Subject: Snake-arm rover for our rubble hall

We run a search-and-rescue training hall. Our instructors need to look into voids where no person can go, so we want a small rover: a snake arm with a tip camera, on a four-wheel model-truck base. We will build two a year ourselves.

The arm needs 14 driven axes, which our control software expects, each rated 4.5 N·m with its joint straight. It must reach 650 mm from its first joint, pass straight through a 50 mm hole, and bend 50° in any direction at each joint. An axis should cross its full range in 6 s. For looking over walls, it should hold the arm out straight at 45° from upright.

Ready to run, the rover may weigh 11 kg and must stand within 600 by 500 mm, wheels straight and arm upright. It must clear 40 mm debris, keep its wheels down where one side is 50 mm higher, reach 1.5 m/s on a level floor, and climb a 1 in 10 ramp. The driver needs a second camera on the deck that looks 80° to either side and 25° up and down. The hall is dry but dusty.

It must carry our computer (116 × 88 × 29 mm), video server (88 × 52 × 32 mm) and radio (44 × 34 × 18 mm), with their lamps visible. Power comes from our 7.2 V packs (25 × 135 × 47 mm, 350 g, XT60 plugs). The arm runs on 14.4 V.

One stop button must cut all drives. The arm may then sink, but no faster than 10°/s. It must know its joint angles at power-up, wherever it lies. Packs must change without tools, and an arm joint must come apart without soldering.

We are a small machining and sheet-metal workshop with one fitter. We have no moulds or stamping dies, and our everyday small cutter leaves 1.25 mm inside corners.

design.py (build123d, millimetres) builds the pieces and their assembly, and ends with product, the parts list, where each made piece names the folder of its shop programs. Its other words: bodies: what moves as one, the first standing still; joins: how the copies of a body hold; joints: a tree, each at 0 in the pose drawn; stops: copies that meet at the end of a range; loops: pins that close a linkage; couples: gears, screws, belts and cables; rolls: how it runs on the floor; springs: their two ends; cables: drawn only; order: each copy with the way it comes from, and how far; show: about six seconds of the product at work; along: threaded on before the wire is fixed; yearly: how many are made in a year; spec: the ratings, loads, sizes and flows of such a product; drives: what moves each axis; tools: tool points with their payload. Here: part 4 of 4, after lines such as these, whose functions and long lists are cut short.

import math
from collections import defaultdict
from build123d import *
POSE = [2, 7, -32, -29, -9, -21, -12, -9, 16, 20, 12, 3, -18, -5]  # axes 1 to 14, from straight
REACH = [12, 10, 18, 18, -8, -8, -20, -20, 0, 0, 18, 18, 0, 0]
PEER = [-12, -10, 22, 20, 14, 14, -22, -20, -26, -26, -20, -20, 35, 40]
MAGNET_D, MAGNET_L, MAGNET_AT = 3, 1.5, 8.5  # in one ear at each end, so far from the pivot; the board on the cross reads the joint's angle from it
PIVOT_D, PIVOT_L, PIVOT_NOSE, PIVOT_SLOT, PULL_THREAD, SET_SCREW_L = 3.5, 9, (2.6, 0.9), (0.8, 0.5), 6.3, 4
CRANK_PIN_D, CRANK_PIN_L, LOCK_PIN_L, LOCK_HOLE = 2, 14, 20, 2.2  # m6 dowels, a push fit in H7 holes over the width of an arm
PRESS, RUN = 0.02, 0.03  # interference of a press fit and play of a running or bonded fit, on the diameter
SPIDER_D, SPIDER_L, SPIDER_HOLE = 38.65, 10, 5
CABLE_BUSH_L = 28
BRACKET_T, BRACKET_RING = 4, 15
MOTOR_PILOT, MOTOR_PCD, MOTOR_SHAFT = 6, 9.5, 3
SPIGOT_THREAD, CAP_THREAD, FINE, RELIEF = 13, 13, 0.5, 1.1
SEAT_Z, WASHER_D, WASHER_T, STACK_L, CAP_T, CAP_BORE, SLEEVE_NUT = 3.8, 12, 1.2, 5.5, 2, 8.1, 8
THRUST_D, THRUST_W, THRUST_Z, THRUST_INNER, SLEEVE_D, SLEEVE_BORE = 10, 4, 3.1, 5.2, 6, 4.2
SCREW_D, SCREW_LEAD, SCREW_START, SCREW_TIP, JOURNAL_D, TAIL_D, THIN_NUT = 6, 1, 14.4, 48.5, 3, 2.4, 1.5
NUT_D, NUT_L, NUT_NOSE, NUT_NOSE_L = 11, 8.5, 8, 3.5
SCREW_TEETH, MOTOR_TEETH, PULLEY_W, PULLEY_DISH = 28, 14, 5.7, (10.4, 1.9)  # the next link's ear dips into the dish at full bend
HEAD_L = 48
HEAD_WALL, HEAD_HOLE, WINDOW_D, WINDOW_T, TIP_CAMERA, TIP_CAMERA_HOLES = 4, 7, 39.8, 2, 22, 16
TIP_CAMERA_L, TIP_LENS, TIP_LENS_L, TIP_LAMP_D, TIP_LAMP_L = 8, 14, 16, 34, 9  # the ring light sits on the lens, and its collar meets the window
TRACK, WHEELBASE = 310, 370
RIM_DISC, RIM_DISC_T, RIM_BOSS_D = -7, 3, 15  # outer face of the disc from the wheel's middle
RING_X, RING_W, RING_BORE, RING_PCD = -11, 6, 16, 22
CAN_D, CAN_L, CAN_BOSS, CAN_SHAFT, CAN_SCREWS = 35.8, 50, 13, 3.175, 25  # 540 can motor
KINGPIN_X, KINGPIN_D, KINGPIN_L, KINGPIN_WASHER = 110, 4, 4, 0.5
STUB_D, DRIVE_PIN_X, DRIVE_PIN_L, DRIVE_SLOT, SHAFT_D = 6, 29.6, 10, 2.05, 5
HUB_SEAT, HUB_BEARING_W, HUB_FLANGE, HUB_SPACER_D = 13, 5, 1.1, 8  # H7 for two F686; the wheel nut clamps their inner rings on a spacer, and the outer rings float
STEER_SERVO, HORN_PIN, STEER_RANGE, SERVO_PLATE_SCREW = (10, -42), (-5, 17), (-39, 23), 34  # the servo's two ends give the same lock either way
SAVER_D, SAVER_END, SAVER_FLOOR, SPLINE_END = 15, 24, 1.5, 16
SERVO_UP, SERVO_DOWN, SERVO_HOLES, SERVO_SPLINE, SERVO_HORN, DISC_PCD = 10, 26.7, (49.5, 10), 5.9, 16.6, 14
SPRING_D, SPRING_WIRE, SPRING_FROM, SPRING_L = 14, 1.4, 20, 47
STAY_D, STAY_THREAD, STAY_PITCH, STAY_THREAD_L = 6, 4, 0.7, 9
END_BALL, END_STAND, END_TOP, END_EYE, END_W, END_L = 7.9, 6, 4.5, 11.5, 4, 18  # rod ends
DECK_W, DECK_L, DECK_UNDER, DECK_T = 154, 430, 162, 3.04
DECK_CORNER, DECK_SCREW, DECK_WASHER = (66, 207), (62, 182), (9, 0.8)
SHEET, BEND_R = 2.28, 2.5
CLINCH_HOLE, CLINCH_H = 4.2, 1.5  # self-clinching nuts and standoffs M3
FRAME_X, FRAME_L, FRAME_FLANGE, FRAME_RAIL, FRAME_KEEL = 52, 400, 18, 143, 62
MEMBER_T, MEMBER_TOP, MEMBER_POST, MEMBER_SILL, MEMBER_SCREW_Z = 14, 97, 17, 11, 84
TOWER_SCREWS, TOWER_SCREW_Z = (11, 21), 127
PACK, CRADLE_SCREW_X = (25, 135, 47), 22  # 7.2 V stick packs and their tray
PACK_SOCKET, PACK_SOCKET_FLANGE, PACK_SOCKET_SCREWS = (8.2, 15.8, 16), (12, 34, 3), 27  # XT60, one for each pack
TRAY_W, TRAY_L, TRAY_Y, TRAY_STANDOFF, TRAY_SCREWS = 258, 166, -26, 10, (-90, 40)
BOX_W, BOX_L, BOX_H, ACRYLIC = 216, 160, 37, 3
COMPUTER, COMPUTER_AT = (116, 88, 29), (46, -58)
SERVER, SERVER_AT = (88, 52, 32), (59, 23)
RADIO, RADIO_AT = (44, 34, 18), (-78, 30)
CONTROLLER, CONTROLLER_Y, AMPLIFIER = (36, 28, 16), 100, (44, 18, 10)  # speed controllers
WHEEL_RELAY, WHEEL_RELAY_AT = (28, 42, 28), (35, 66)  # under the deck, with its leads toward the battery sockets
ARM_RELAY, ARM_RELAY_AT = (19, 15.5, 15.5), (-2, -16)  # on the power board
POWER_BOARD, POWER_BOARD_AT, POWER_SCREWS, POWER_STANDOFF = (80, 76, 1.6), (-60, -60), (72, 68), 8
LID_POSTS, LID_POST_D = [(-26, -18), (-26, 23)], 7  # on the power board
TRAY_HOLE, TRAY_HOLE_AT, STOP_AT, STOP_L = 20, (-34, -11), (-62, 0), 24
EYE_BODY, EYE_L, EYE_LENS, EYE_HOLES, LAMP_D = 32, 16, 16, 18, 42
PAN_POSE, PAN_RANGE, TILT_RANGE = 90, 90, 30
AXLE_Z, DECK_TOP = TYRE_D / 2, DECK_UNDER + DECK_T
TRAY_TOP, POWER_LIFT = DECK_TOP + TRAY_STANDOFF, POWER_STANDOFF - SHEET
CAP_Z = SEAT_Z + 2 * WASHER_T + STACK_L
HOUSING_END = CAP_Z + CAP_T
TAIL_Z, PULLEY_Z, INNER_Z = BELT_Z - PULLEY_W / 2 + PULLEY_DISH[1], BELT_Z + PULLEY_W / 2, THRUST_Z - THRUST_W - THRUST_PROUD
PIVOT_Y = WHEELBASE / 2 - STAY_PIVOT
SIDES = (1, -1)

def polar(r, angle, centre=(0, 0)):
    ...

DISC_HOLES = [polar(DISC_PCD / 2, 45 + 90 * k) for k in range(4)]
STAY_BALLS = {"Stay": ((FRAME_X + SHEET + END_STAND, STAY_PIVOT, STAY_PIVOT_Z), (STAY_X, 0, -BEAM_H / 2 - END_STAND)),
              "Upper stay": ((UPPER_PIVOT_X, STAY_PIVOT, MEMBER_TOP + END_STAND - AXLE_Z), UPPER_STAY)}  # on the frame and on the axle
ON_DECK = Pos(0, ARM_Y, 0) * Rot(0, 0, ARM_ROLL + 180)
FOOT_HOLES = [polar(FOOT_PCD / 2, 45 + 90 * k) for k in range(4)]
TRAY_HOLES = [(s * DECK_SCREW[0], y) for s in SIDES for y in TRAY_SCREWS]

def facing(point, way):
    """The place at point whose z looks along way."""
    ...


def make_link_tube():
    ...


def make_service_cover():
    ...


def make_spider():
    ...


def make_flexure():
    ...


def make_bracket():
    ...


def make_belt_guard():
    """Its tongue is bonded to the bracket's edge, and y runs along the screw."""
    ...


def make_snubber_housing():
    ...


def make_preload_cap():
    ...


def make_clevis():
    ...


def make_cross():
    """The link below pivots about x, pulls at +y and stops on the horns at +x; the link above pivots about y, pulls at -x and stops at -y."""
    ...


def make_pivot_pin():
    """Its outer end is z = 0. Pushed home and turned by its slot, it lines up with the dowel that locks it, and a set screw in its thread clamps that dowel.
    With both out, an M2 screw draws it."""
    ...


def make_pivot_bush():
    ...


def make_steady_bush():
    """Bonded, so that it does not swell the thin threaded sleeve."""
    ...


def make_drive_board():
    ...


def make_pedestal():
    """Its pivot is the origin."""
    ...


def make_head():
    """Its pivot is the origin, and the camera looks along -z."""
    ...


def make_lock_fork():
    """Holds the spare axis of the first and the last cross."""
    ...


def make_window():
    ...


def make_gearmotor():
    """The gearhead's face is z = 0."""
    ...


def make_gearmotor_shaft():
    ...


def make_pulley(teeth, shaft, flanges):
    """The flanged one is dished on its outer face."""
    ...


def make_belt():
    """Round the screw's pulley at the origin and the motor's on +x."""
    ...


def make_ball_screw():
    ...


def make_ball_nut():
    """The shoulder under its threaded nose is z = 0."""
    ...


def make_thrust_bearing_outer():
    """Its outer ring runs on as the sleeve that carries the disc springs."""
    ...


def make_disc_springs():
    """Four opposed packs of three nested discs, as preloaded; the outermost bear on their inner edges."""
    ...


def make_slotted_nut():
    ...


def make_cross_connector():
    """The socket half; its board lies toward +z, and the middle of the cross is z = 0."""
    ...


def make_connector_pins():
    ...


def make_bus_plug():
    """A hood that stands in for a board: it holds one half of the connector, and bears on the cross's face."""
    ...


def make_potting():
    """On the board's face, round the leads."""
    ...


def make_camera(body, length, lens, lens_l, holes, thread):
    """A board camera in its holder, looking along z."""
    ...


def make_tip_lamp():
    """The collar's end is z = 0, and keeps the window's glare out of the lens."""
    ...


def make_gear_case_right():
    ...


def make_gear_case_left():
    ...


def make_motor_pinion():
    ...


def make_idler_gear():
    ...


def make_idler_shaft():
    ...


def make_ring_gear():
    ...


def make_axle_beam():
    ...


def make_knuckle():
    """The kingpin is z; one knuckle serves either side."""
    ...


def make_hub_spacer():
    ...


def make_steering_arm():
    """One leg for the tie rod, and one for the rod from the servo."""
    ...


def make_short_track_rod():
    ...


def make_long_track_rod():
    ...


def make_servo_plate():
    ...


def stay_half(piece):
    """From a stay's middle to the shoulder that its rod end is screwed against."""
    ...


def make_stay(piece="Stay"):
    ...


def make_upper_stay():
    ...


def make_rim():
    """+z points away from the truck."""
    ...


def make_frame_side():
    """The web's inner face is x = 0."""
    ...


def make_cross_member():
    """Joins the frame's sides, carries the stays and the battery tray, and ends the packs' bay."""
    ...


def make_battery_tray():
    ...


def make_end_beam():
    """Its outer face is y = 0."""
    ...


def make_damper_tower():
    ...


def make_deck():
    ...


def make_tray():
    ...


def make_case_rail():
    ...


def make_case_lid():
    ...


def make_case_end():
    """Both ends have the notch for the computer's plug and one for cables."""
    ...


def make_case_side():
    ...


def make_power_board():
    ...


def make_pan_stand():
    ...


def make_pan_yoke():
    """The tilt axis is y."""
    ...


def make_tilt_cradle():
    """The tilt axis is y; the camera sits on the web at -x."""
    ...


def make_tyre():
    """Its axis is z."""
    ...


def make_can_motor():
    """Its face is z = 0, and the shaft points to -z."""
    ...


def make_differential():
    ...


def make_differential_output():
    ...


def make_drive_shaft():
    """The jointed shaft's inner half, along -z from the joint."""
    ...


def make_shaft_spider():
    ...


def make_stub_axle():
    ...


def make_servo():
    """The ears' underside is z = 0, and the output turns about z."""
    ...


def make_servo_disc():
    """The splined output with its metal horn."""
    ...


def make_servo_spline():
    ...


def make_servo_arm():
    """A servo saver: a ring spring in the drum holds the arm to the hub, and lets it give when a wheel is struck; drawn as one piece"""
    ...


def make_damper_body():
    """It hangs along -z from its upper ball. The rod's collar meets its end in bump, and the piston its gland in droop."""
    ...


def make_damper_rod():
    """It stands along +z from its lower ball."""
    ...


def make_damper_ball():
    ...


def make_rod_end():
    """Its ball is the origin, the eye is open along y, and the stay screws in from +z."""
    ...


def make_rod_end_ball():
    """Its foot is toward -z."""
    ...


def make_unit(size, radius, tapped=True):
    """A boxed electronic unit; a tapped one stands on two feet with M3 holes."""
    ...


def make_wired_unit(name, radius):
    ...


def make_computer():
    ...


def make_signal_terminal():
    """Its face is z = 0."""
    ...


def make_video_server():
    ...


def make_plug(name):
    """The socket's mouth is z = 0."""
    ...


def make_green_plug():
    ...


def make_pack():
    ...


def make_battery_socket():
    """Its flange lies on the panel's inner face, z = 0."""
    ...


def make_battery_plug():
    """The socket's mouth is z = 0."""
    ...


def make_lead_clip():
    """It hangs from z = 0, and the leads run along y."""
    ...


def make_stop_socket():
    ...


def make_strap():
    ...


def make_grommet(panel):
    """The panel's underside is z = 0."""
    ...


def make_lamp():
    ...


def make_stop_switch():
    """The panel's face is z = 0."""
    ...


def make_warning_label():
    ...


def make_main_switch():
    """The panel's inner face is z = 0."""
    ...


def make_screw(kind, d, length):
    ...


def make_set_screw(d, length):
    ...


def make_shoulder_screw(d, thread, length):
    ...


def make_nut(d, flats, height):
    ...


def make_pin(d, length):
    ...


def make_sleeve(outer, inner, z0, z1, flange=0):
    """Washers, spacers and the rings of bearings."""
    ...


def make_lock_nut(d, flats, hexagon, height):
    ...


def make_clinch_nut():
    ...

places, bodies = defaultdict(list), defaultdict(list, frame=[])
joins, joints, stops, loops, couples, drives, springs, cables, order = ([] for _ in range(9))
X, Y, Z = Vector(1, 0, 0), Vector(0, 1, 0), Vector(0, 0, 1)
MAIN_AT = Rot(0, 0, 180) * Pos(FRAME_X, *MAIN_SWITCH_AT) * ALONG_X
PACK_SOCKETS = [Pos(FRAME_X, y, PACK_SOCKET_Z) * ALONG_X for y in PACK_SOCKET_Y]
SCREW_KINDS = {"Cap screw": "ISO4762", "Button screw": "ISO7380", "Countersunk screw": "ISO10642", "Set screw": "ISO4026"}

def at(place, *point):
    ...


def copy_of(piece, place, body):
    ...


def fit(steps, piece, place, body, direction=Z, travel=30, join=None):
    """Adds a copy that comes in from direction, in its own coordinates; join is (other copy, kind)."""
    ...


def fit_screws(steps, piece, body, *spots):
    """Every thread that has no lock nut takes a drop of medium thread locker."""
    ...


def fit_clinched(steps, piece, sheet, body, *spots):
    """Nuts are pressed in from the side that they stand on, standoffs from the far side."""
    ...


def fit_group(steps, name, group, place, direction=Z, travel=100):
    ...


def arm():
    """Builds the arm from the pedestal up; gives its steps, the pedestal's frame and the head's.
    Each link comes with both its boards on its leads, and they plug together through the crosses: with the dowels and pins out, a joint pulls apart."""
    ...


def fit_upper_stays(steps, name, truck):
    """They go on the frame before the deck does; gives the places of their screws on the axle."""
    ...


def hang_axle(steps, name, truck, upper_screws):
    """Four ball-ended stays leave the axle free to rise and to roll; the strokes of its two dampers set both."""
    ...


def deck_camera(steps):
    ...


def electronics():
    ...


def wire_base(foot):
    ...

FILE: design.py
def rover():
    steps, deck, ends, tyres = [], [], {"rear": Location(), "front": Rot(0, 0, 180)}, []
    plate = fit(deck, "Deck", Pos(0, 0, DECK_UNDER), "frame")
    fit(deck, "Deck grommet", Pos(*TRAY_HOLE_AT, DECK_UNDER), "frame", Z, 10)
    fit(steps, "Battery tray", Location(), "frame")
    for truck in ends.values():
        fit(steps, "Cross member", truck * Pos(0, -PIVOT_Y, 0), "frame")
        fit_screws(steps, "Button screw M3x8", "frame", *[truck * facing((s * CRADLE_SCREW_X, -PIVOT_Y, FRAME_KEEL), -Z) for s in SIDES])
    for truck in ends.values():
        group = []
        side = fit(group, "Frame side", truck * Pos(FRAME_X, 0, 0), "frame")
        fit_clinched(group, "Clinch nut M3", side, "frame", *[truck * facing((DECK_SCREW[0], s * DECK_SCREW[1], DECK_UNDER - SHEET), -Z) for s in SIDES])
        fit_group(steps, side.lower(), group, truck, X, 30)
        fit_screws(steps, "Button screw M3x8", "frame", *[truck * facing((FRAME_X + SHEET, s * PIVOT_Y, MEMBER_SCREW_Z), X) for s in SIDES])
    sockets = [fit(steps, "Battery socket", place, "frame", -Z, 10) for place in PACK_SOCKETS]
    fit_screws(steps, "Button screw M3x6", "frame", *[place * Pos(0, s * PACK_SOCKET_SCREWS / 2, SHEET) for place in PACK_SOCKETS for s in SIDES])
    fit(steps, "Main switch", MAIN_AT, "frame", -Z, 30)
    fit(steps, "Switch nut", MAIN_AT * Pos(0, 0, SHEET), "frame", Z, 30)
    upper_screws = {name: fit_upper_stays(steps, name, truck) for name, truck in ends.items()}
    for truck in ends.values():
        end = truck * Pos(0, -DECK_L / 2, 0)
        fit(deck, "End beam", end, "frame", -Z)
        fit_screws(deck, "Cap screw M3x10", "frame", *[truck * Pos(s * DECK_CORNER[0], -DECK_CORNER[1], DECK_TOP) for s in SIDES])
        fit(deck, "Damper tower", end * Plane.XZ.location, "frame")
        fit_screws(deck, "Button screw M3x8", "frame", *[end * facing((s * x, -DECK_T, TOWER_SCREW_Z), -Y) for s in SIDES for x in TOWER_SCREWS])
        fit(deck, "Speed controller", truck * Pos(0, -CONTROLLER_Y, DECK_UNDER) * Rot(0, 180, 0), "frame", Z, 20, (plate, "glue"))  # on double-sided tape
    fit(deck, "Wheel relay", Pos(*WHEEL_RELAY_AT, DECK_UNDER) * Rot(0, 180, 0), "frame", Z, 20, (plate, "glue"))  # so is this
    deck_camera(deck)
    group, foot, head = arm()
    fit_group(deck, "arm", group, foot, Z, 20)
    fit_screws(deck, "Cap screw M4x10", "frame", *[Pos(0, 0, DECK_UNDER) * ON_DECK * facing((*p, 0), -Z) for p in FOOT_HOLES])
    fit_group(steps, "deck", deck, Location(), Z, 60)
    for x in (DECK_SCREW[0], -DECK_SCREW[0]):
        fit_screws(steps, "Button screw M3x8", "frame", Pos(x, -DECK_SCREW[1], DECK_TOP))
        fit(steps, "Deck washer", Pos(x, DECK_SCREW[1], DECK_TOP), "frame", Z, 10)
        fit_screws(steps, "Cap screw M3x10", "frame", Pos(x, DECK_SCREW[1], DECK_TOP + DECK_WASHER[1]))
    fit_group(steps, "electronics", electronics(), Location(), Z, 20)
    fit_screws(steps, "Cap screw M3x10", "frame", *[facing((*p, DECK_UNDER - SHEET), -Z) for p in TRAY_HOLES])
    for name, truck in ends.items():
        for wheel, hub in hang_axle(steps, name, truck, upper_screws[name]):
            centre, group = hub * Pos(0, 0, TRACK / 2 - KINGPIN_X), []
            rim = fit(group, "Rim", centre, wheel)
            tyres.append([wheel, fit(group, "Tyre", Pos(centre.position) * Rot(0, -90, 0), wheel, Z, 110, (rim, "glue"))])
            fit_group(steps, wheel, group, hub, Z, 60)
            fit(steps, "Lock nut M5", centre * Pos(0, 0, RIM_DISC), wheel, Z, 60)
    packs = [copy_of("Battery pack", Pos(k * PACK[0], 0, FRAME_KEEL + SHEET), "frame") for k in (-1, 0, 1)]
    steps.extend({"put": [pack], "path": [list(3 * Z), list(240 * X)]} for pack in packs)  # by hand, through the hatch and between the wheels
    for place, socket in zip(PACK_SOCKETS, sockets):  # each pack's own plug, which comes out with it and fits its charger
        fit(steps, "Battery plug", place * Pos(0, 0, SHEET), "frame", Z, 12, (socket, "press"))
    strap = copy_of("Battery strap", Pos(0, 0, FRAME_KEEL), "frame")
    steps.append({"put": [strap], "in_place": "tied"})
    joins.extend([strap, other, "tie"] for other in packs[::2])
    order.extend(steps)
    wire_base(foot)
    return head, tyres


head_at, tyres = rover()


def copies(piece, shape):
    return [place * shape for place in places[piece]]


if __name__ == "__main__":
    assembly = Compound(children=[
        *copies("Deck", make_deck()),  # Deck
        *copies("Deck grommet", make_grommet(DECK_T)),  # Deck grommet
        *copies("Battery tray", make_battery_tray()),  # Battery tray
        *copies("Clinch nut M3", make_clinch_nut()),  # Clinch nut M3
        *copies("Battery pack", make_pack()),  # Battery pack
        *copies("Battery strap", make_strap()),  # Battery strap
        *copies("Battery socket", make_battery_socket()),  # Battery socket
        *copies("Battery plug", make_battery_plug()),  # Battery plug
        *copies("Frame side", make_frame_side()),  # Frame side
        *copies("Cross member", make_cross_member()),  # Cross member
        *copies("Main switch", make_main_switch()),  # Main switch
        *copies("Deck washer", make_sleeve(DECK_WASHER[0], 3.2, 0, DECK_WASHER[1])),  # Deck washer
        *copies("End beam", make_end_beam()),  # End beam
        *copies("Damper tower", make_damper_tower()),  # Damper tower
        *copies("Speed controller", make_unit(CONTROLLER, 2, False)),  # Speed controller
        *copies("Wheel relay", make_unit(WHEEL_RELAY, 2, False)),  # Wheel relay
        *copies("Pan stand", make_pan_stand()),  # Pan stand
        *copies("Servo", make_servo()),  # Servo
        *copies("Servo disc", make_servo_disc()),  # Servo disc
        *copies("Lock nut M3", make_lock_nut(3, 5.5, 2.4, 4)),  # Lock nut M3
        *copies("Pan yoke", make_pan_yoke()),  # Pan yoke
        *copies("Tilt cradle", make_tilt_cradle()),  # Tilt cradle
        *copies("Deck camera", make_camera(EYE_BODY, EYE_L, EYE_LENS, 22, EYE_HOLES, 3)),  # Deck camera
        *copies("Lamp ring", make_lamp()),  # Lamp ring
        *copies("Video amplifier", make_unit(AMPLIFIER, 1, False)),  # Video amplifier
        *copies("Shoulder screw 4", make_shoulder_screw(KINGPIN_D, 3, 4)),  # Shoulder screw 4
        *copies("Pedestal", make_pedestal()),  # Pedestal
        *copies("Pivot bush", make_pivot_bush()),  # Pivot bush
        *copies("Lock fork", make_lock_fork()),  # Lock fork
        *copies("Cross", make_cross()),  # Cross
        *copies("Drive board", make_drive_board()),  # Drive board
        *copies("Lead potting", make_potting()),  # Lead potting
        *copies("Cross connector", make_cross_connector()),  # Cross connector
        *copies("Connector pins", make_connector_pins()),  # Connector pins
        *copies("Bus plug", make_bus_plug()),  # Bus plug
        *copies("Pivot pin", make_pivot_pin()),  # Pivot pin
        *copies("Spider", make_spider()),  # Spider
        *copies("Cable bush", make_sleeve(SPIDER_HOLE - RUN, SPIDER_HOLE - 1, -CABLE_BUSH_L / 2, CABLE_BUSH_L / 2)),  # Cable bush
        *copies("Snubber housing", make_snubber_housing()),  # Snubber housing
        *copies("Thrust bearing outer", make_thrust_bearing_outer()),  # Thrust bearing outer
        *copies("Thrust bearing inner", make_sleeve(THRUST_INNER, JOURNAL_D, INNER_Z, THRUST_Z)),  # Thrust bearing inner
        *copies("Thrust washer", make_sleeve(WASHER_D, SLEEVE_D + 0.05, 0, WASHER_T)),  # Thrust washer
        *copies("Disc spring stack", make_disc_springs()),  # Disc spring stack
        *copies("Sleeve nut", make_slotted_nut()),  # Sleeve nut
        *copies("Preload cap", make_preload_cap()),  # Preload cap
        *copies("Steady bush", make_steady_bush()),  # Steady bush
        *copies("Ball screw", make_ball_screw()),  # Ball screw
        *copies("Ball nut", make_ball_nut()),  # Ball nut
        *copies("Thin nut M3", make_nut(3, 5.5, THIN_NUT)),  # Thin nut M3
        *copies("Bracket", make_bracket()),  # Bracket
        *copies("Gearmotor", make_gearmotor()),  # Gearmotor
        *copies("Gearmotor shaft", make_gearmotor_shaft()),  # Gearmotor shaft
        *copies("Screw pulley", make_pulley(SCREW_TEETH, TAIL_D, True)),  # Screw pulley
        *copies("Motor pulley", make_pulley(MOTOR_TEETH, MOTOR_SHAFT, False)),  # Motor pulley
        *copies("Toothed belt", make_belt()),  # Toothed belt
        *copies("Belt guard", make_belt_guard()),  # Belt guard
        *copies("Clevis", make_clevis()),  # Clevis
        *copies("Flexure", make_flexure()),  # Flexure
        *copies("Link tube", make_link_tube()),  # Link tube
        *copies("Service cover", make_service_cover()),  # Service cover
        *copies("Joint magnet", make_pin(MAGNET_D, MAGNET_L)),  # Joint magnet
        *copies("Crank pin", make_pin(CRANK_PIN_D, CRANK_PIN_L)),  # Crank pin
        *copies("Lock pin", make_pin(CRANK_PIN_D, LOCK_PIN_L)),  # Lock pin
        *copies("Head", make_head()),  # Head
        *copies("Tip camera", make_camera(TIP_CAMERA, TIP_CAMERA_L, TIP_LENS, TIP_LENS_L, TIP_CAMERA_HOLES, 2)),  # Tip camera
        *copies("Tip lamp", make_tip_lamp()),  # Tip lamp
        *copies("Window", make_window()),  # Window
        *copies("Tray", make_tray()),  # Tray
        *copies("Tray standoff", make_sleeve(CLINCH_HOLE, 3, 0, TRAY_STANDOFF)),  # Tray standoff
        *copies("Board standoff", make_sleeve(CLINCH_HOLE, 3, 0, POWER_STANDOFF)),  # Board standoff
        *copies("Tray grommet", make_grommet(SHEET)),  # Tray grommet
        *copies("Computer", make_computer()),  # Computer
        *copies("Video server", make_video_server()),  # Video server
        *copies("Radio", make_wired_unit("Radio", 3)),  # Radio
        *copies("Signal terminal", make_signal_terminal()),  # Signal terminal
        *copies("Network plug", make_plug("Network plug")),  # Network plug
        *copies("Lead plug", make_plug("Lead plug")),  # Lead plug
        *copies("Servo plug", make_plug("Servo plug")),  # Servo plug
        *copies("Lid post", make_sleeve(LID_POST_D, 4, POWER_LIFT + POWER_BOARD[2], BOX_H)),  # Lid post
        *copies("Supply plug", make_green_plug()),  # Supply plug
        *copies("Lead clip", make_lead_clip()),  # Lead clip
        *copies("Power board", make_power_board()),  # Power board
        *copies("Arm relay", make_unit(ARM_RELAY, 1, False)),  # Arm relay
        *copies("Warning label", make_warning_label()),  # Warning label
        *copies("Case lid", make_case_lid()),  # Case lid
        *copies("Case end", make_case_end()),  # Case end
        *copies("Case side", make_case_side()),  # Case side
        *copies("Case rail", make_case_rail()),  # Case rail
        *copies("Stop switch", make_stop_switch()),  # Stop switch
        *copies("Stop socket", make_stop_socket()),  # Stop socket
        *copies("Switch nut", make_nut(12, 14, 2)),  # Switch nut
        *copies("Gear case right", make_gear_case_right()),  # Gear case right
        *copies("Axle beam", make_axle_beam()),  # Axle beam
        *copies("Stay", make_stay()),  # Stay
        *copies("Upper stay", make_upper_stay()),  # Upper stay
        *copies("Rod end", make_rod_end()),  # Rod end
        *copies("Rod end ball", make_rod_end_ball()),  # Rod end ball
        *copies("Bearing 6800 outer", make_sleeve(19, 13, 0, 5)),  # Bearing 6800 outer
        *copies("Bearing 6800 inner", make_sleeve(12.9, 10, 0, 5)),  # Bearing 6800 inner
        *copies("Bearing 684 outer", make_sleeve(9, 5.7, 0, 4)),  # Bearing 684 outer
        *copies("Bearing 684 inner", make_sleeve(5.6, 4, 0, 4)),  # Bearing 684 inner
        *copies("Gear case left", make_gear_case_left()),  # Gear case left
        *copies("Drive motor", make_can_motor()),  # Drive motor
        *copies("Drive motor shaft", make_sleeve(CAN_SHAFT, 0, -13.5, 9.95)),  # Drive motor shaft
        *copies("Motor pinion", make_motor_pinion()),  # Motor pinion
        *copies("Idler shaft", make_idler_shaft()),  # Idler shaft
        *copies("Idler gear", make_idler_gear()),  # Idler gear
        *copies("Differential", make_differential()),  # Differential
        *copies("Differential output", make_differential_output()),  # Differential output
        *copies("Ring gear", make_ring_gear()),  # Ring gear
        *copies("Servo plate", make_servo_plate()),  # Servo plate
        *copies("Servo spline", make_servo_spline()),  # Servo spline

        *copies("Servo arm", make_servo_arm()),  # Servo arm
        *copies("Servo screw", make_screw("ISO7380", 3, 6)),  # Servo screw
        *copies("Stub axle", make_stub_axle()),  # Stub axle
        *copies("Drive shaft", make_drive_shaft()),  # Drive shaft
        *copies("Shaft spider", make_shaft_spider()),  # Shaft spider
        *copies("Knuckle", make_knuckle()),  # Knuckle
        *copies("Bearing F686 outer", make_sleeve(HUB_SEAT, 8.3, 0, HUB_BEARING_W, 15)),  # Bearing F686 outer
        *copies("Bearing F686 inner", make_sleeve(8.2, STUB_D, 0, HUB_BEARING_W)),  # Bearing F686 inner
        *copies("Hub spacer", make_hub_spacer()),  # Hub spacer
        *copies("Kingpin washer", make_sleeve(9, 4.2, 0, KINGPIN_WASHER)),  # Kingpin washer
        *copies("Steering arm", make_steering_arm()),  # Steering arm
        *copies("Short track rod", make_short_track_rod()),  # Short track rod
        *copies("Drive pin", make_pin(2, DRIVE_PIN_L)),  # Drive pin
        *copies("Long track rod", make_long_track_rod()),  # Long track rod
        *copies("Damper body", make_damper_body()),  # Damper body
        *copies("Damper rod", make_damper_rod()),  # Damper rod
        *copies("Damper spring", make_sleeve(SPRING_D, SPRING_D - 2 * SPRING_WIRE, 0, SPRING_L)),  # Damper spring
        *copies("Damper ball", make_damper_ball()),  # Damper ball
        *copies("Rim", make_rim()),  # Rim
        *copies("Tyre", make_tyre()),  # Tyre
        *copies("Lock nut M5", make_lock_nut(5, 8, 4.7, 6.2)),  # Lock nut M5
        *copies("Button screw M3x10", make_screw("ISO7380", 3, 10)),  # Button screw M3x10
        *copies("Button screw M3x6", make_screw("ISO7380", 3, 6)),  # Button screw M3x6
        *copies("Button screw M3x8", make_screw("ISO7380", 3, 8)),  # Button screw M3x8
        *copies("Cap screw M1.6x4", make_screw("ISO4762", 1.6, 4)),  # Cap screw M1.6x4
        *copies("Cap screw M2x3", make_screw("ISO4762", 2, 3)),  # Cap screw M2x3
        *copies("Cap screw M2x8", make_screw("ISO4762", 2, 8)),  # Cap screw M2x8
        *copies("Cap screw M3x10", make_screw("ISO4762", 3, 10)),  # Cap screw M3x10
        *copies("Cap screw M3x16", make_screw("ISO4762", 3, 16)),  # Cap screw M3x16
        *copies("Cap screw M3x20", make_screw("ISO4762", 3, 20)),  # Cap screw M3x20
        *copies("Cap screw M3x30", make_screw("ISO4762", 3, 30)),  # Cap screw M3x30
        *copies("Cap screw M3x40", make_screw("ISO4762", 3, 40)),  # Cap screw M3x40
        *copies("Cap screw M3x45", make_screw("ISO4762", 3, 45)),  # Cap screw M3x45
        *copies("Cap screw M3x6", make_screw("ISO4762", 3, 6)),  # Cap screw M3x6
        *copies("Cap screw M3x8", make_screw("ISO4762", 3, 8)),  # Cap screw M3x8
        *copies("Cap screw M4x10", make_screw("ISO4762", 4, 10)),  # Cap screw M4x10
        *copies("Countersunk screw M2x5", make_screw("ISO10642", 2, 5)),  # Countersunk screw M2x5
        *copies("Countersunk screw M3x12", make_screw("ISO10642", 3, 12)),  # Countersunk screw M3x12
        *copies("Set screw M2x4", make_set_screw(2, SET_SCREW_L)),  # Set screw M2x4
    ])

ALU, HARD_ALU, SHEET_ALU = "aluminium 6061-T6", "aluminium 7075-T6", "aluminium 5052-H32"
BLUE, BLACK = "#1272a0 anodised aluminium", "black anodised aluminium"


def thread(male, d, pitch, start, end):
    return {"male": male, "d": d, "pitch": pitch, "from": list(start), "to": list(end)}


def axial(male, d, pitch, z0, z1, x=0, y=0):
    return thread(male, d, pitch, (x, y, z0), (x, y, z1))


def made(material, finish, **more):
    return {"material": material, "finish": finish, **more}


def bought(name, material, finish, grams, **more):
    return {"bought": name, "material": material, "finish": finish, "grams": grams, **more}


def unit_threads(size):
    return [axial(False, 3, 0.5, -1, 5, s * size[0] / 3) for s in SIDES]


GEARMOTOR = "brushed DC motor 13 mm, 12 V, 8900 rpm, 0.4 A, with planetary gearhead 16.58:1, 38 mN m, and 16-line encoder"
BALL_SCREW = "ball screw and nut 6 x 1, 700 N, end machined to order"
THRUST = "four-point-contact ball bearing 3 x 10 x 4, eleven 1.75 balls at 45 deg, with sleeve and extended inner ring, 1100 N static, made to order"
CAN = "brushed DC motor 540, 55 turns, 7.2 V, 7500 rpm, 4 A, 12 A stalled"
DIFFERENTIAL = "bevel gear differential gearbox for a 1:10 truck"
JOINTED_SHAFT = "universal-joint drive shaft 5 mm with stub axle, for a 1:10 truck"
SERVO = "hobby servo standard 60 g, digital, 180 deg, 2 N m, with eyelets and metal horn"
DAMPER = "coil-over oil damper 82 mm with pivot balls, stroke 21, spring 53 free, 3 N/mm, preload collar"
EMBEDDED = "embedded computer in a metal case, 14 V 8 W, with I2C and servo outputs"
ROD_END = "ball rod end M4 with hollow steel ball, bore 3, for a 1:8 truck"
RIDE = {f"{end} suspension {s}": 0 for end in ("rear", "front") for s in SIDES}  # on level ground

product = {
    "name": "Snake-arm search and rescue rover",
    "yearly": 2,
    "pieces": {
        **{name: {"folder": name.lower().replace(" ", "_"), **piece} for name, piece in {
            "Link tube": made(ALU, "aluminium"),
            "Service cover": made("ABS", "black plastic"),
            "Spider": made(HARD_ALU, "aluminium"),
            "Flexure": made("spring steel", "blackened steel", flexible=True),
            "Bracket": made(HARD_ALU, "aluminium", threads=[axial(False, SPIGOT_THREAD, FINE, -BRACKET_T / 2, BRACKET_T / 2)]),
            "Snubber housing": made("stainless steel 303", "stainless steel", threads=[axial(True, SPIGOT_THREAD, FINE, -BRACKET_T / 2, BRACKET_T / 2 - RELIEF), axial(False, CAP_THREAD, FINE, CAP_Z - 1, HOUSING_END)]),
            "Preload cap": made("brass C360", "brass", threads=[axial(True, CAP_THREAD, FINE, 0, CAP_T)]),
            "Steady bush": made("phosphor bronze", "bronze"),
            "Belt guard": made("ABS", "black plastic"),
            "Clevis": made("alloy steel 42CrMo4", "blackened steel", threads=[axial(False, NUT_NOSE, FINE, 0, NUT_NOSE_L)]),
            "Cross": made(HARD_ALU, "aluminium"),
            "Pivot pin": made("alloy steel 42CrMo4", "blackened steel"),
            "Pivot bush": made("phosphor bronze", "bronze"),
            "Drive board": made("FR4", "green"),
            "Pedestal": made(ALU, "aluminium"),
            "Head": made(ALU, "aluminium"),
            "Lock fork": made(HARD_ALU, "aluminium"),
            "Window": made("acrylic", "clear"),
            "Gear case right": made(ALU, BLACK),
            "Gear case left": made(ALU, BLACK),
            "Motor pinion": made("alloy steel 42CrMo4", "blackened steel"),
            "Idler gear": made("brass C360", "brass"),
            "Idler shaft": made("alloy steel 42CrMo4", "blackened steel"),
            "Ring gear": made(HARD_ALU, "aluminium"),
            "Axle beam": made(ALU, BLACK),
            "Knuckle": made(ALU, BLACK),
            "Hub spacer": made("stainless steel 303", "stainless steel"),
            "Steering arm": made(ALU, BLACK),
            "Short track rod": made(ALU, BLACK),
            "Long track rod": made(ALU, BLACK),
            "Servo plate": made(ALU, BLUE),
            **{piece: made(HARD_ALU, BLUE, threads=[axial(True, STAY_THREAD, STAY_PITCH, s * (stay_half(piece) + RELIEF), s * (stay_half(piece) + STAY_THREAD_L)) for s in SIDES]) for piece in STAY_BALLS},
            "Rim": made(ALU, "aluminium"),
            "Frame side": made(SHEET_ALU, BLUE),
            "Cross member": made(ALU, "aluminium"),
            "Battery tray": made(SHEET_ALU, BLUE),
            "End beam": made(ALU, BLUE),
            "Damper tower": made(ALU, BLUE),
            "Deck": made(ALU, "aluminium"),
            "Tray": made(SHEET_ALU, "aluminium"),
            "Case rail": made("aluminium 6063-T6", "aluminium"),
            "Case lid": made("acrylic", "clear"),
            "Case end": made("acrylic", "clear"),
            "Case side": made("acrylic", "clear"),
            "Power board": made("FR4", "green"),
            "Pan stand": made(SHEET_ALU, "aluminium"),
            "Pan yoke": made(SHEET_ALU, "aluminium"),
            "Tilt cradle": made(SHEET_ALU, "aluminium"),
        }.items()},
        "Gearmotor": bought(GEARMOTOR, "steel", "dark grey steel", 37, threads=[axial(False, 1.6, 0.35, 0, 3, s * MOTOR_PCD / 2) for s in SIDES]),
        "Gearmotor shaft": bought(GEARMOTOR, "steel", "steel", 1),
        "Ball screw": bought(BALL_SCREW, "bearing steel", "bright steel", 9, threads=[axial(True, JOURNAL_D, 0.5, PULLEY_Z, INNER_Z + 1)]),
        "Ball nut": bought(BALL_SCREW, "bearing steel", "grey steel", 5, threads=[axial(True, NUT_NOSE, FINE, 0, NUT_NOSE_L)]),
        "Thrust bearing outer": bought(THRUST, "bearing steel", "steel", 3.1, threads=[axial(True, SLEEVE_D, FINE, CAP_Z - 0.5, HOUSING_END)]),
        "Thrust bearing inner": bought(THRUST, "bearing steel", "steel", 0.4),
        "Thrust washer": bought("support ring 6 x 12 x 1.2, spring steel 44 to 49 HRC, DIN 988", "spring steel", "steel", 0.8),
        "Disc spring stack": bought("12 disc springs 12.2 x 6.2 x 0.38, 0.87 high, preset, four opposed packs of three: 6.52 free, 600 N at 5.5, rising to 714 N flat at 4.56", "spring steel", "dark grey steel", 3.1),
        "Sleeve nut": bought("slotted round nut M6x0.5, 8 wide, 2 thick", "steel", "steel", 0.33, threads=[axial(False, SLEEVE_D, FINE, 0, CAP_T)]),
        "Screw pulley": bought("timing pulley 1.5 mm pitch, 28 teeth, 5 mm belt, flanged, dished, D bore 2.4", "aluminium", "aluminium", 1.5),
        "Motor pulley": bought("timing pulley 1.5 mm pitch, 14 teeth, 5 mm belt, D bore 3", "aluminium", "aluminium", 0.3),
        "Toothed belt": bought("timing belt round-tooth 1.5 mm, 5 wide, glass cords, endless, 63 long, 42 teeth", "rubber", "black rubber", 0.35),
        "Joint magnet": bought("NdFeB disc magnet 3 x 1.5, N42, axial", "NdFeB", "nickel", 0.08),
        "Crank pin": bought("hardened dowel pin 2 m6 x 14, steel, ISO 8734", "hardened steel, 60 HRC", "ground steel", 0.34),
        "Lock pin": bought("hardened dowel pin 2 m6 x 20, steel, ISO 8734", "hardened steel, 60 HRC", "ground steel", 0.49),
        "Cable bush": bought("nylon tube 5 x 4, cut 28 long", "PA6", "white plastic", 0.25),
        "Cross connector": bought("socket half of a board connector, 19 positions at 2 mm, 3 A a pin, 8 mm stack", "PBT", "black plastic", 0.5),
        "Connector pins": bought("pin half of a board connector, 19 positions at 2 mm, 17 of them fitted, 3 A a pin, 8 mm stack", "PBT", "black plastic", 0.5),
        "Bus plug": bought("potted cable hood for one half of the 19-way connector", "PBT", "black plastic", 0.7),
        "Lead potting": bought("neutral-cure silicone for electronics, 0.15 ml", "silicone rubber", "black rubber", 0.16),
        "Tip camera": bought("colour board camera 22 x 22 with M12 lens, 7 V 0.6 W", "plastic", "black plastic", 10, threads=[axial(False, 2, 0.4, 0, 6, s * TIP_CAMERA_HOLES / 2) for s in SIDES]),
        "Tip lamp": bought("LED ring light for an M12 lens, 10 white LEDs, with glare collar, 7 V 0.7 W", "plastic", "white plastic", 3),
        "Deck camera": bought("colour board camera 32 x 32 with lens, 7 V 1 W", "plastic", "black plastic", 30, threads=[axial(False, 3, 0.5, 0, 6, s * EYE_HOLES / 2) for s in SIDES]),
        "Lamp ring": bought("LED ring light, 10 white LEDs, 7 V 0.7 W", "plastic", "white plastic", 8),
        "Video amplifier": bought("video line amplifier and supply splitter, 7 V 0.5 W", "plastic", "black plastic", 14),
        "Tyre": bought("chevron monster truck tyre 162 x 105 for a 68 mm rim", "rubber NR", "black rubber", 320),
        "Drive motor": bought(CAN, "steel", "steel", 158, threads=[axial(False, 3, 0.5, 0, 5, 0, s * CAN_SCREWS / 2) for s in SIDES]),
        "Drive motor shaft": bought(CAN, "steel", "steel", 1.5),
        "Differential": bought(DIFFERENTIAL, "steel", "dark grey steel", 42, threads=[axial(False, 3, 0.5, RING_X + RING_W, RING_X + RING_W + 6, *polar(RING_PCD / 2, 120 * k)) for k in range(3)]),
        "Differential output": bought(DIFFERENTIAL, "steel", "steel", 4.5),
        "Drive shaft": bought(JOINTED_SHAFT, "hardened steel", "blackened steel", 16),
        "Shaft spider": bought(JOINTED_SHAFT, "hardened steel", "steel", 1),
        "Stub axle": bought(JOINTED_SHAFT, "hardened steel", "blackened steel", 13, threads=[axial(True, 5, 0.8, 37.5, 45.5)]),
        "Drive pin": bought("hardened dowel pin 2 m6 x 10, steel, ISO 8734", "hardened steel, 60 HRC", "ground steel", 0.25),
        "Servo": bought(SERVO, "pa6, glass-filled", "black plastic", 58.8),
        "Servo spline": bought(SERVO, "steel", "steel", 1.8, threads=[axial(False, 3, 0.5, SPLINE_END - 6, SPLINE_END)]),
        "Servo arm": bought("sprung servo saver with arm, for a 25-tooth spline, gives above 2 N m", "pa6, glass-filled", "black plastic", 5,
                            threads=[axial(False, 3, 0.5, SERVO_HORN - 3, SERVO_HORN, -HORN_PIN[0], HORN_PIN[1])]),
        "Servo disc": bought(SERVO, "aluminium", "aluminium", 4, threads=[axial(False, 3, 0.5, SERVO_HORN - 3, SERVO_HORN, *p) for p in DISC_HOLES]),
        "Damper body": bought(DAMPER, "aluminium", BLUE, 11),
        "Damper rod": bought(DAMPER, "steel", "steel", 5),
        "Damper spring": bought(DAMPER, "spring steel", "#3d6a85 paint", 4.5),
        "Damper ball": bought(DAMPER, "steel", "steel", 1.3),
        "Rod end": bought(ROD_END, "pa6, glass-filled", "black plastic", 0.9, threads=[axial(False, STAY_THREAD, STAY_PITCH, END_L - STAY_THREAD_L - 1, END_L)]),
        "Rod end ball": bought(ROD_END, "steel", "steel", 2),
        "Battery pack": bought("NiMH stick pack 7.2 V 3.3 Ah, six sub-C cells, with fuse and leads", "plastic", "dark grey plastic", 350),
        "Battery plug": bought("XT60 plug, 2 poles, 30 A, on the pack's leads", "PA6", "yellow plastic", 3.5),
        "Battery socket": bought("XT60 panel socket, 2 poles, 30 A", "PA6", "black plastic", 5, threads=[axial(False, 3, 0.5, -PACK_SOCKET_FLANGE[2], 0, 0, s * PACK_SOCKET_SCREWS / 2) for s in SIDES]),
        "Battery strap": bought("hook-and-loop strap 20 x 300", "fabric", "black fabric", 5, flexible=True),
        "Speed controller": bought("brushed motor speed controller, reversing, 7.2 V 30 A, with on-off leads", "plastic", "black plastic", 35),
        "Wheel relay": bought("automotive relay, 12 V coil, one make contact 40 A, in a socket with leads, 28 x 28 x 42", "plastic", "black plastic", 45),
        "Arm relay": bought("board relay, 12 V coil, one make contact 10 A at 30 V DC, 19 x 15.5 x 15.5", "plastic", "black plastic", 10),
        "Warning label": bought("printed vinyl label 56 x 28: keep hands off the arm until the stop is pressed and the arm lies still", "plastic", "yellow plastic", 0.5),
        "Computer": bought(EMBEDDED, "aluminium", "#7f8b96 paint", 290, threads=unit_threads(COMPUTER)),
        "Video server": bought("two-channel network video server, 7 V 4 W", "aluminium", "aluminium", 130, threads=unit_threads(SERVER)),
        "Radio": bought("wireless network bridge, 7 V 2 W", "plastic", "#2c4450 plastic", 30, threads=unit_threads(RADIO)),
        "Signal terminal": bought(EMBEDDED, "PA6", "#4e8a5a plastic", 1),
        "Network plug": bought("RJ45 plug with boot, on a slim patch lead", "polycarbonate", "#2f5d8c plastic", 2.5),
        "Lead plug": bought("keyed crimp plug, 4 ways at 2 mm", "PA6", "white plastic", 0.6),
        "Servo plug": bought("keyed crimp plug, 6 x 3 ways at 2.54 mm", "PA6", "black plastic", 1.8),
        "Lid post": bought("acrylic tube 7 x 4, cut to length", "acrylic", "clear", 0.9),
        "Supply plug": bought("pluggable terminal block, 3 poles, 5 mm, 10 A", "PA6", "#4e8a5a plastic", 6),
        "Lead clip": bought("self-adhesive cable clip for two 1.5 mm leads", "PA6", "black plastic", 0.4),
        "Stop switch": bought("latching stop switch M12, two break contacts, 30 V 2 A", "plastic", "dark grey plastic", 12, threads=[axial(True, 12, 1, -12, 0)]),
        "Stop socket": bought("keyed cable socket, 4 ways at 2 mm, 3 A", "PA6", "white plastic", 0.9),
        "Main switch": bought("toggle switch M12, two poles, 30 V 30 A", "plastic", "black plastic", 22, threads=[axial(True, 12, 1, 0, 8)]),
        "Switch nut": bought("thin panel nut M12x1, hexagon 14, 2 thick", "brass", "nickel", 1, threads=[axial(False, 12, 1, 0, 2)]),
        "Shoulder screw 4": bought("shoulder screw 4 x 4, M3 x 4, 12.9", "alloy steel 12.9", "blackened steel", 1.4, threads=[axial(True, 3, 0.5, 0, -4)]),
        "Kingpin washer": bought("PTFE washer 4.2 x 9 x 0.5", "PTFE", "white plastic", 0.05),
        "Tray grommet": bought("rubber grommet for a 20 mm hole, bore 15, 2 mm panel", "rubber", "black rubber", 1.5, flexible=True),
        "Deck grommet": bought("rubber grommet for a 20 mm hole, bore 15, 3 mm panel", "rubber", "black rubber", 1.6, flexible=True),
        "Bearing F686 outer": bought("flanged ball bearing F686-2RS, sealed, 6 x 13 x 5", "bearing steel", "steel", 2.1),
        "Bearing F686 inner": bought("flanged ball bearing F686-2RS, sealed, 6 x 13 x 5", "bearing steel", "steel", 0.9),
        **{f"Bearing {size} {part}": {"bought": f"BEARING {size}"} for size in ("6800", "684") for part in ("outer", "inner")},
        "Thin nut M3": {"bought": "ISO4035 M3"},
        "Clinch nut M3": {"bought": "CLINCH M3"},
        "Tray standoff": {"bought": f"STANDOFF M3x{TRAY_STANDOFF}"},
        "Board standoff": {"bought": f"STANDOFF M3x{POWER_STANDOFF}"},
        "Deck washer": bought("large washer 3.2 x 9 x 0.8, ISO 7093", "steel", "blackened steel", 0.35),
        "Lock nut M3": {"bought": "ISO10511 M3"},
        "Lock nut M5": {"bought": "ISO7040 M5"},
        **{name: {"bought": f"{standard} {name.split()[-1]}"} for name in places for kind, standard in SCREW_KINDS.items() if name.startswith(kind)},
        "Countersunk screw M2x5": {"bought": "ISO10642 M2x5", "finish": "stainless steel"},
        "Button screw M3x8": {"bought": "ISO7380 M3x8", "finish": "stainless steel"},
        "Servo screw": {"bought": "ISO7380 M3x6", "finish": "stainless steel"},
    },
    "bodies": dict(bodies),
    "joins": joins,
    "joints": joints,
    "stops": stops,
    "loops": loops,
    "couples": couples,
    "springs": springs,
    "drives": drives,
    "rolls": {"along": [0, 1, 0], "wheels": tyres},
    "tools": [{"on": "Head-1", "at": at(head_at, 0, 0, -HEAD_L), "payload_kg": 0}],  # the arm carries only its camera
    # Supply rails
    #   Each pack plugs into its own socket over the hatch, and is charged through that plug.
    #   14.4 V, 10 A fuse: two packs in series, to the power board; pole 1 of the main switch breaks it. Straight on to the computer (0.6 A) and the step-down;
    #     through the board's MOSFET and the arm relay, which pole 1 of the stop switch holds on, and the red and black leads on the deck and in each link to the 14 drive boards (5.6 A in all).
    #   7 V, 3 A: the power board's step-down, to the radio, the video server, the deck camera with its lamp, and up the ribbon to the arm's logic and the tip camera with its lamp.
    #     On the power board the radio's and the server's supply have JST XH plugs of two ways, with one pin-out; the video lead's has three ways, and enters neither of their headers. The wheel relay's coil has one of four ways, so that its 14.4 V reaches no other unit.
    #   7.2 V, 30 A fuse in the pack: the third pack, through the wheel relay and pole 2 of the main switch to both speed controllers, whose 6 V, 3 A outputs feed the servos. Pole 2 of the stop switch opens their on-off leads, and pole 1 lets the wheel relay fall open.
    #   Both poles of the stop switch pass through a four-way plug on the tray; with it pulled, all drives stay off.
    # Drivers and inputs
    #   Each arm motor (0.4 A, 0.67 A limit): the 3.6 A H-bridge on the board that faces it, by a red and a black lead; its encoder: that board's counter, by a four-way ribbon.
    #     The board reads the bridge's current, and cuts it back before the motor overheats.
    #   Each joint's angle: a three-axis Hall sensor on that same board, which faces the magnet in the link's ear. It sets the count at power-up, wherever the arm lies, and shows a belt that has jumped.
    #     Without the 14.4 V a relay on each board falls shut and shorts the motor: the arm has no brakes, but then only creeps down, at under 5 degrees a second. From there it rises with its outer links curled in.
    #   Drive boards: I2C from the computer, by the ribbon, the connector in each cross and the six signal wires through each link; the same way brings the tip camera's video to the server.
    #   Each 540 motor (12 A stalled): its 30 A speed controller, by a red and a black lead. Controllers and the four servos: the computer's servo outputs, by three-way leads.
    #   Deck camera and lamp: the video amplifier on the yoke, and from there a video lead and a red and a black lead to the server. The case has no fan.
    "cables": cables,
    "order": order,
    "show": [
        {"move": {"roll": -160, **RIDE, "pan": -PAN_POSE, "tilt": 22, **{f"axis {n + 1}": -a for n, a in enumerate(POSE)}}, "seconds": 1.5},
        {"move": {"pan": -PAN_POSE - 50, "rear steering": 16, "front steering": -23, **{f"axis {n + 1}": a - b for n, (a, b) in enumerate(zip(REACH, POSE))}}, "seconds": 1.2},
        {"move": {"tilt": 0, "rear steering": 0, "front steering": 0, **{f"axis {n + 1}": a - b for n, (a, b) in enumerate(zip(PEER, POSE))}}, "seconds": 1.9},
        {"move": {"roll": 0, **RIDE, "pan": 0, **{f"axis {n + 1}": 0 for n in range(len(POSE))}}, "seconds": 2.5},
    ],
    "spec": {"grams": 9000, "volts": 14.4, "loads": [{"joint": "axis 1", "newton_metres": 4.5}]},  # the mass is my estimate
}
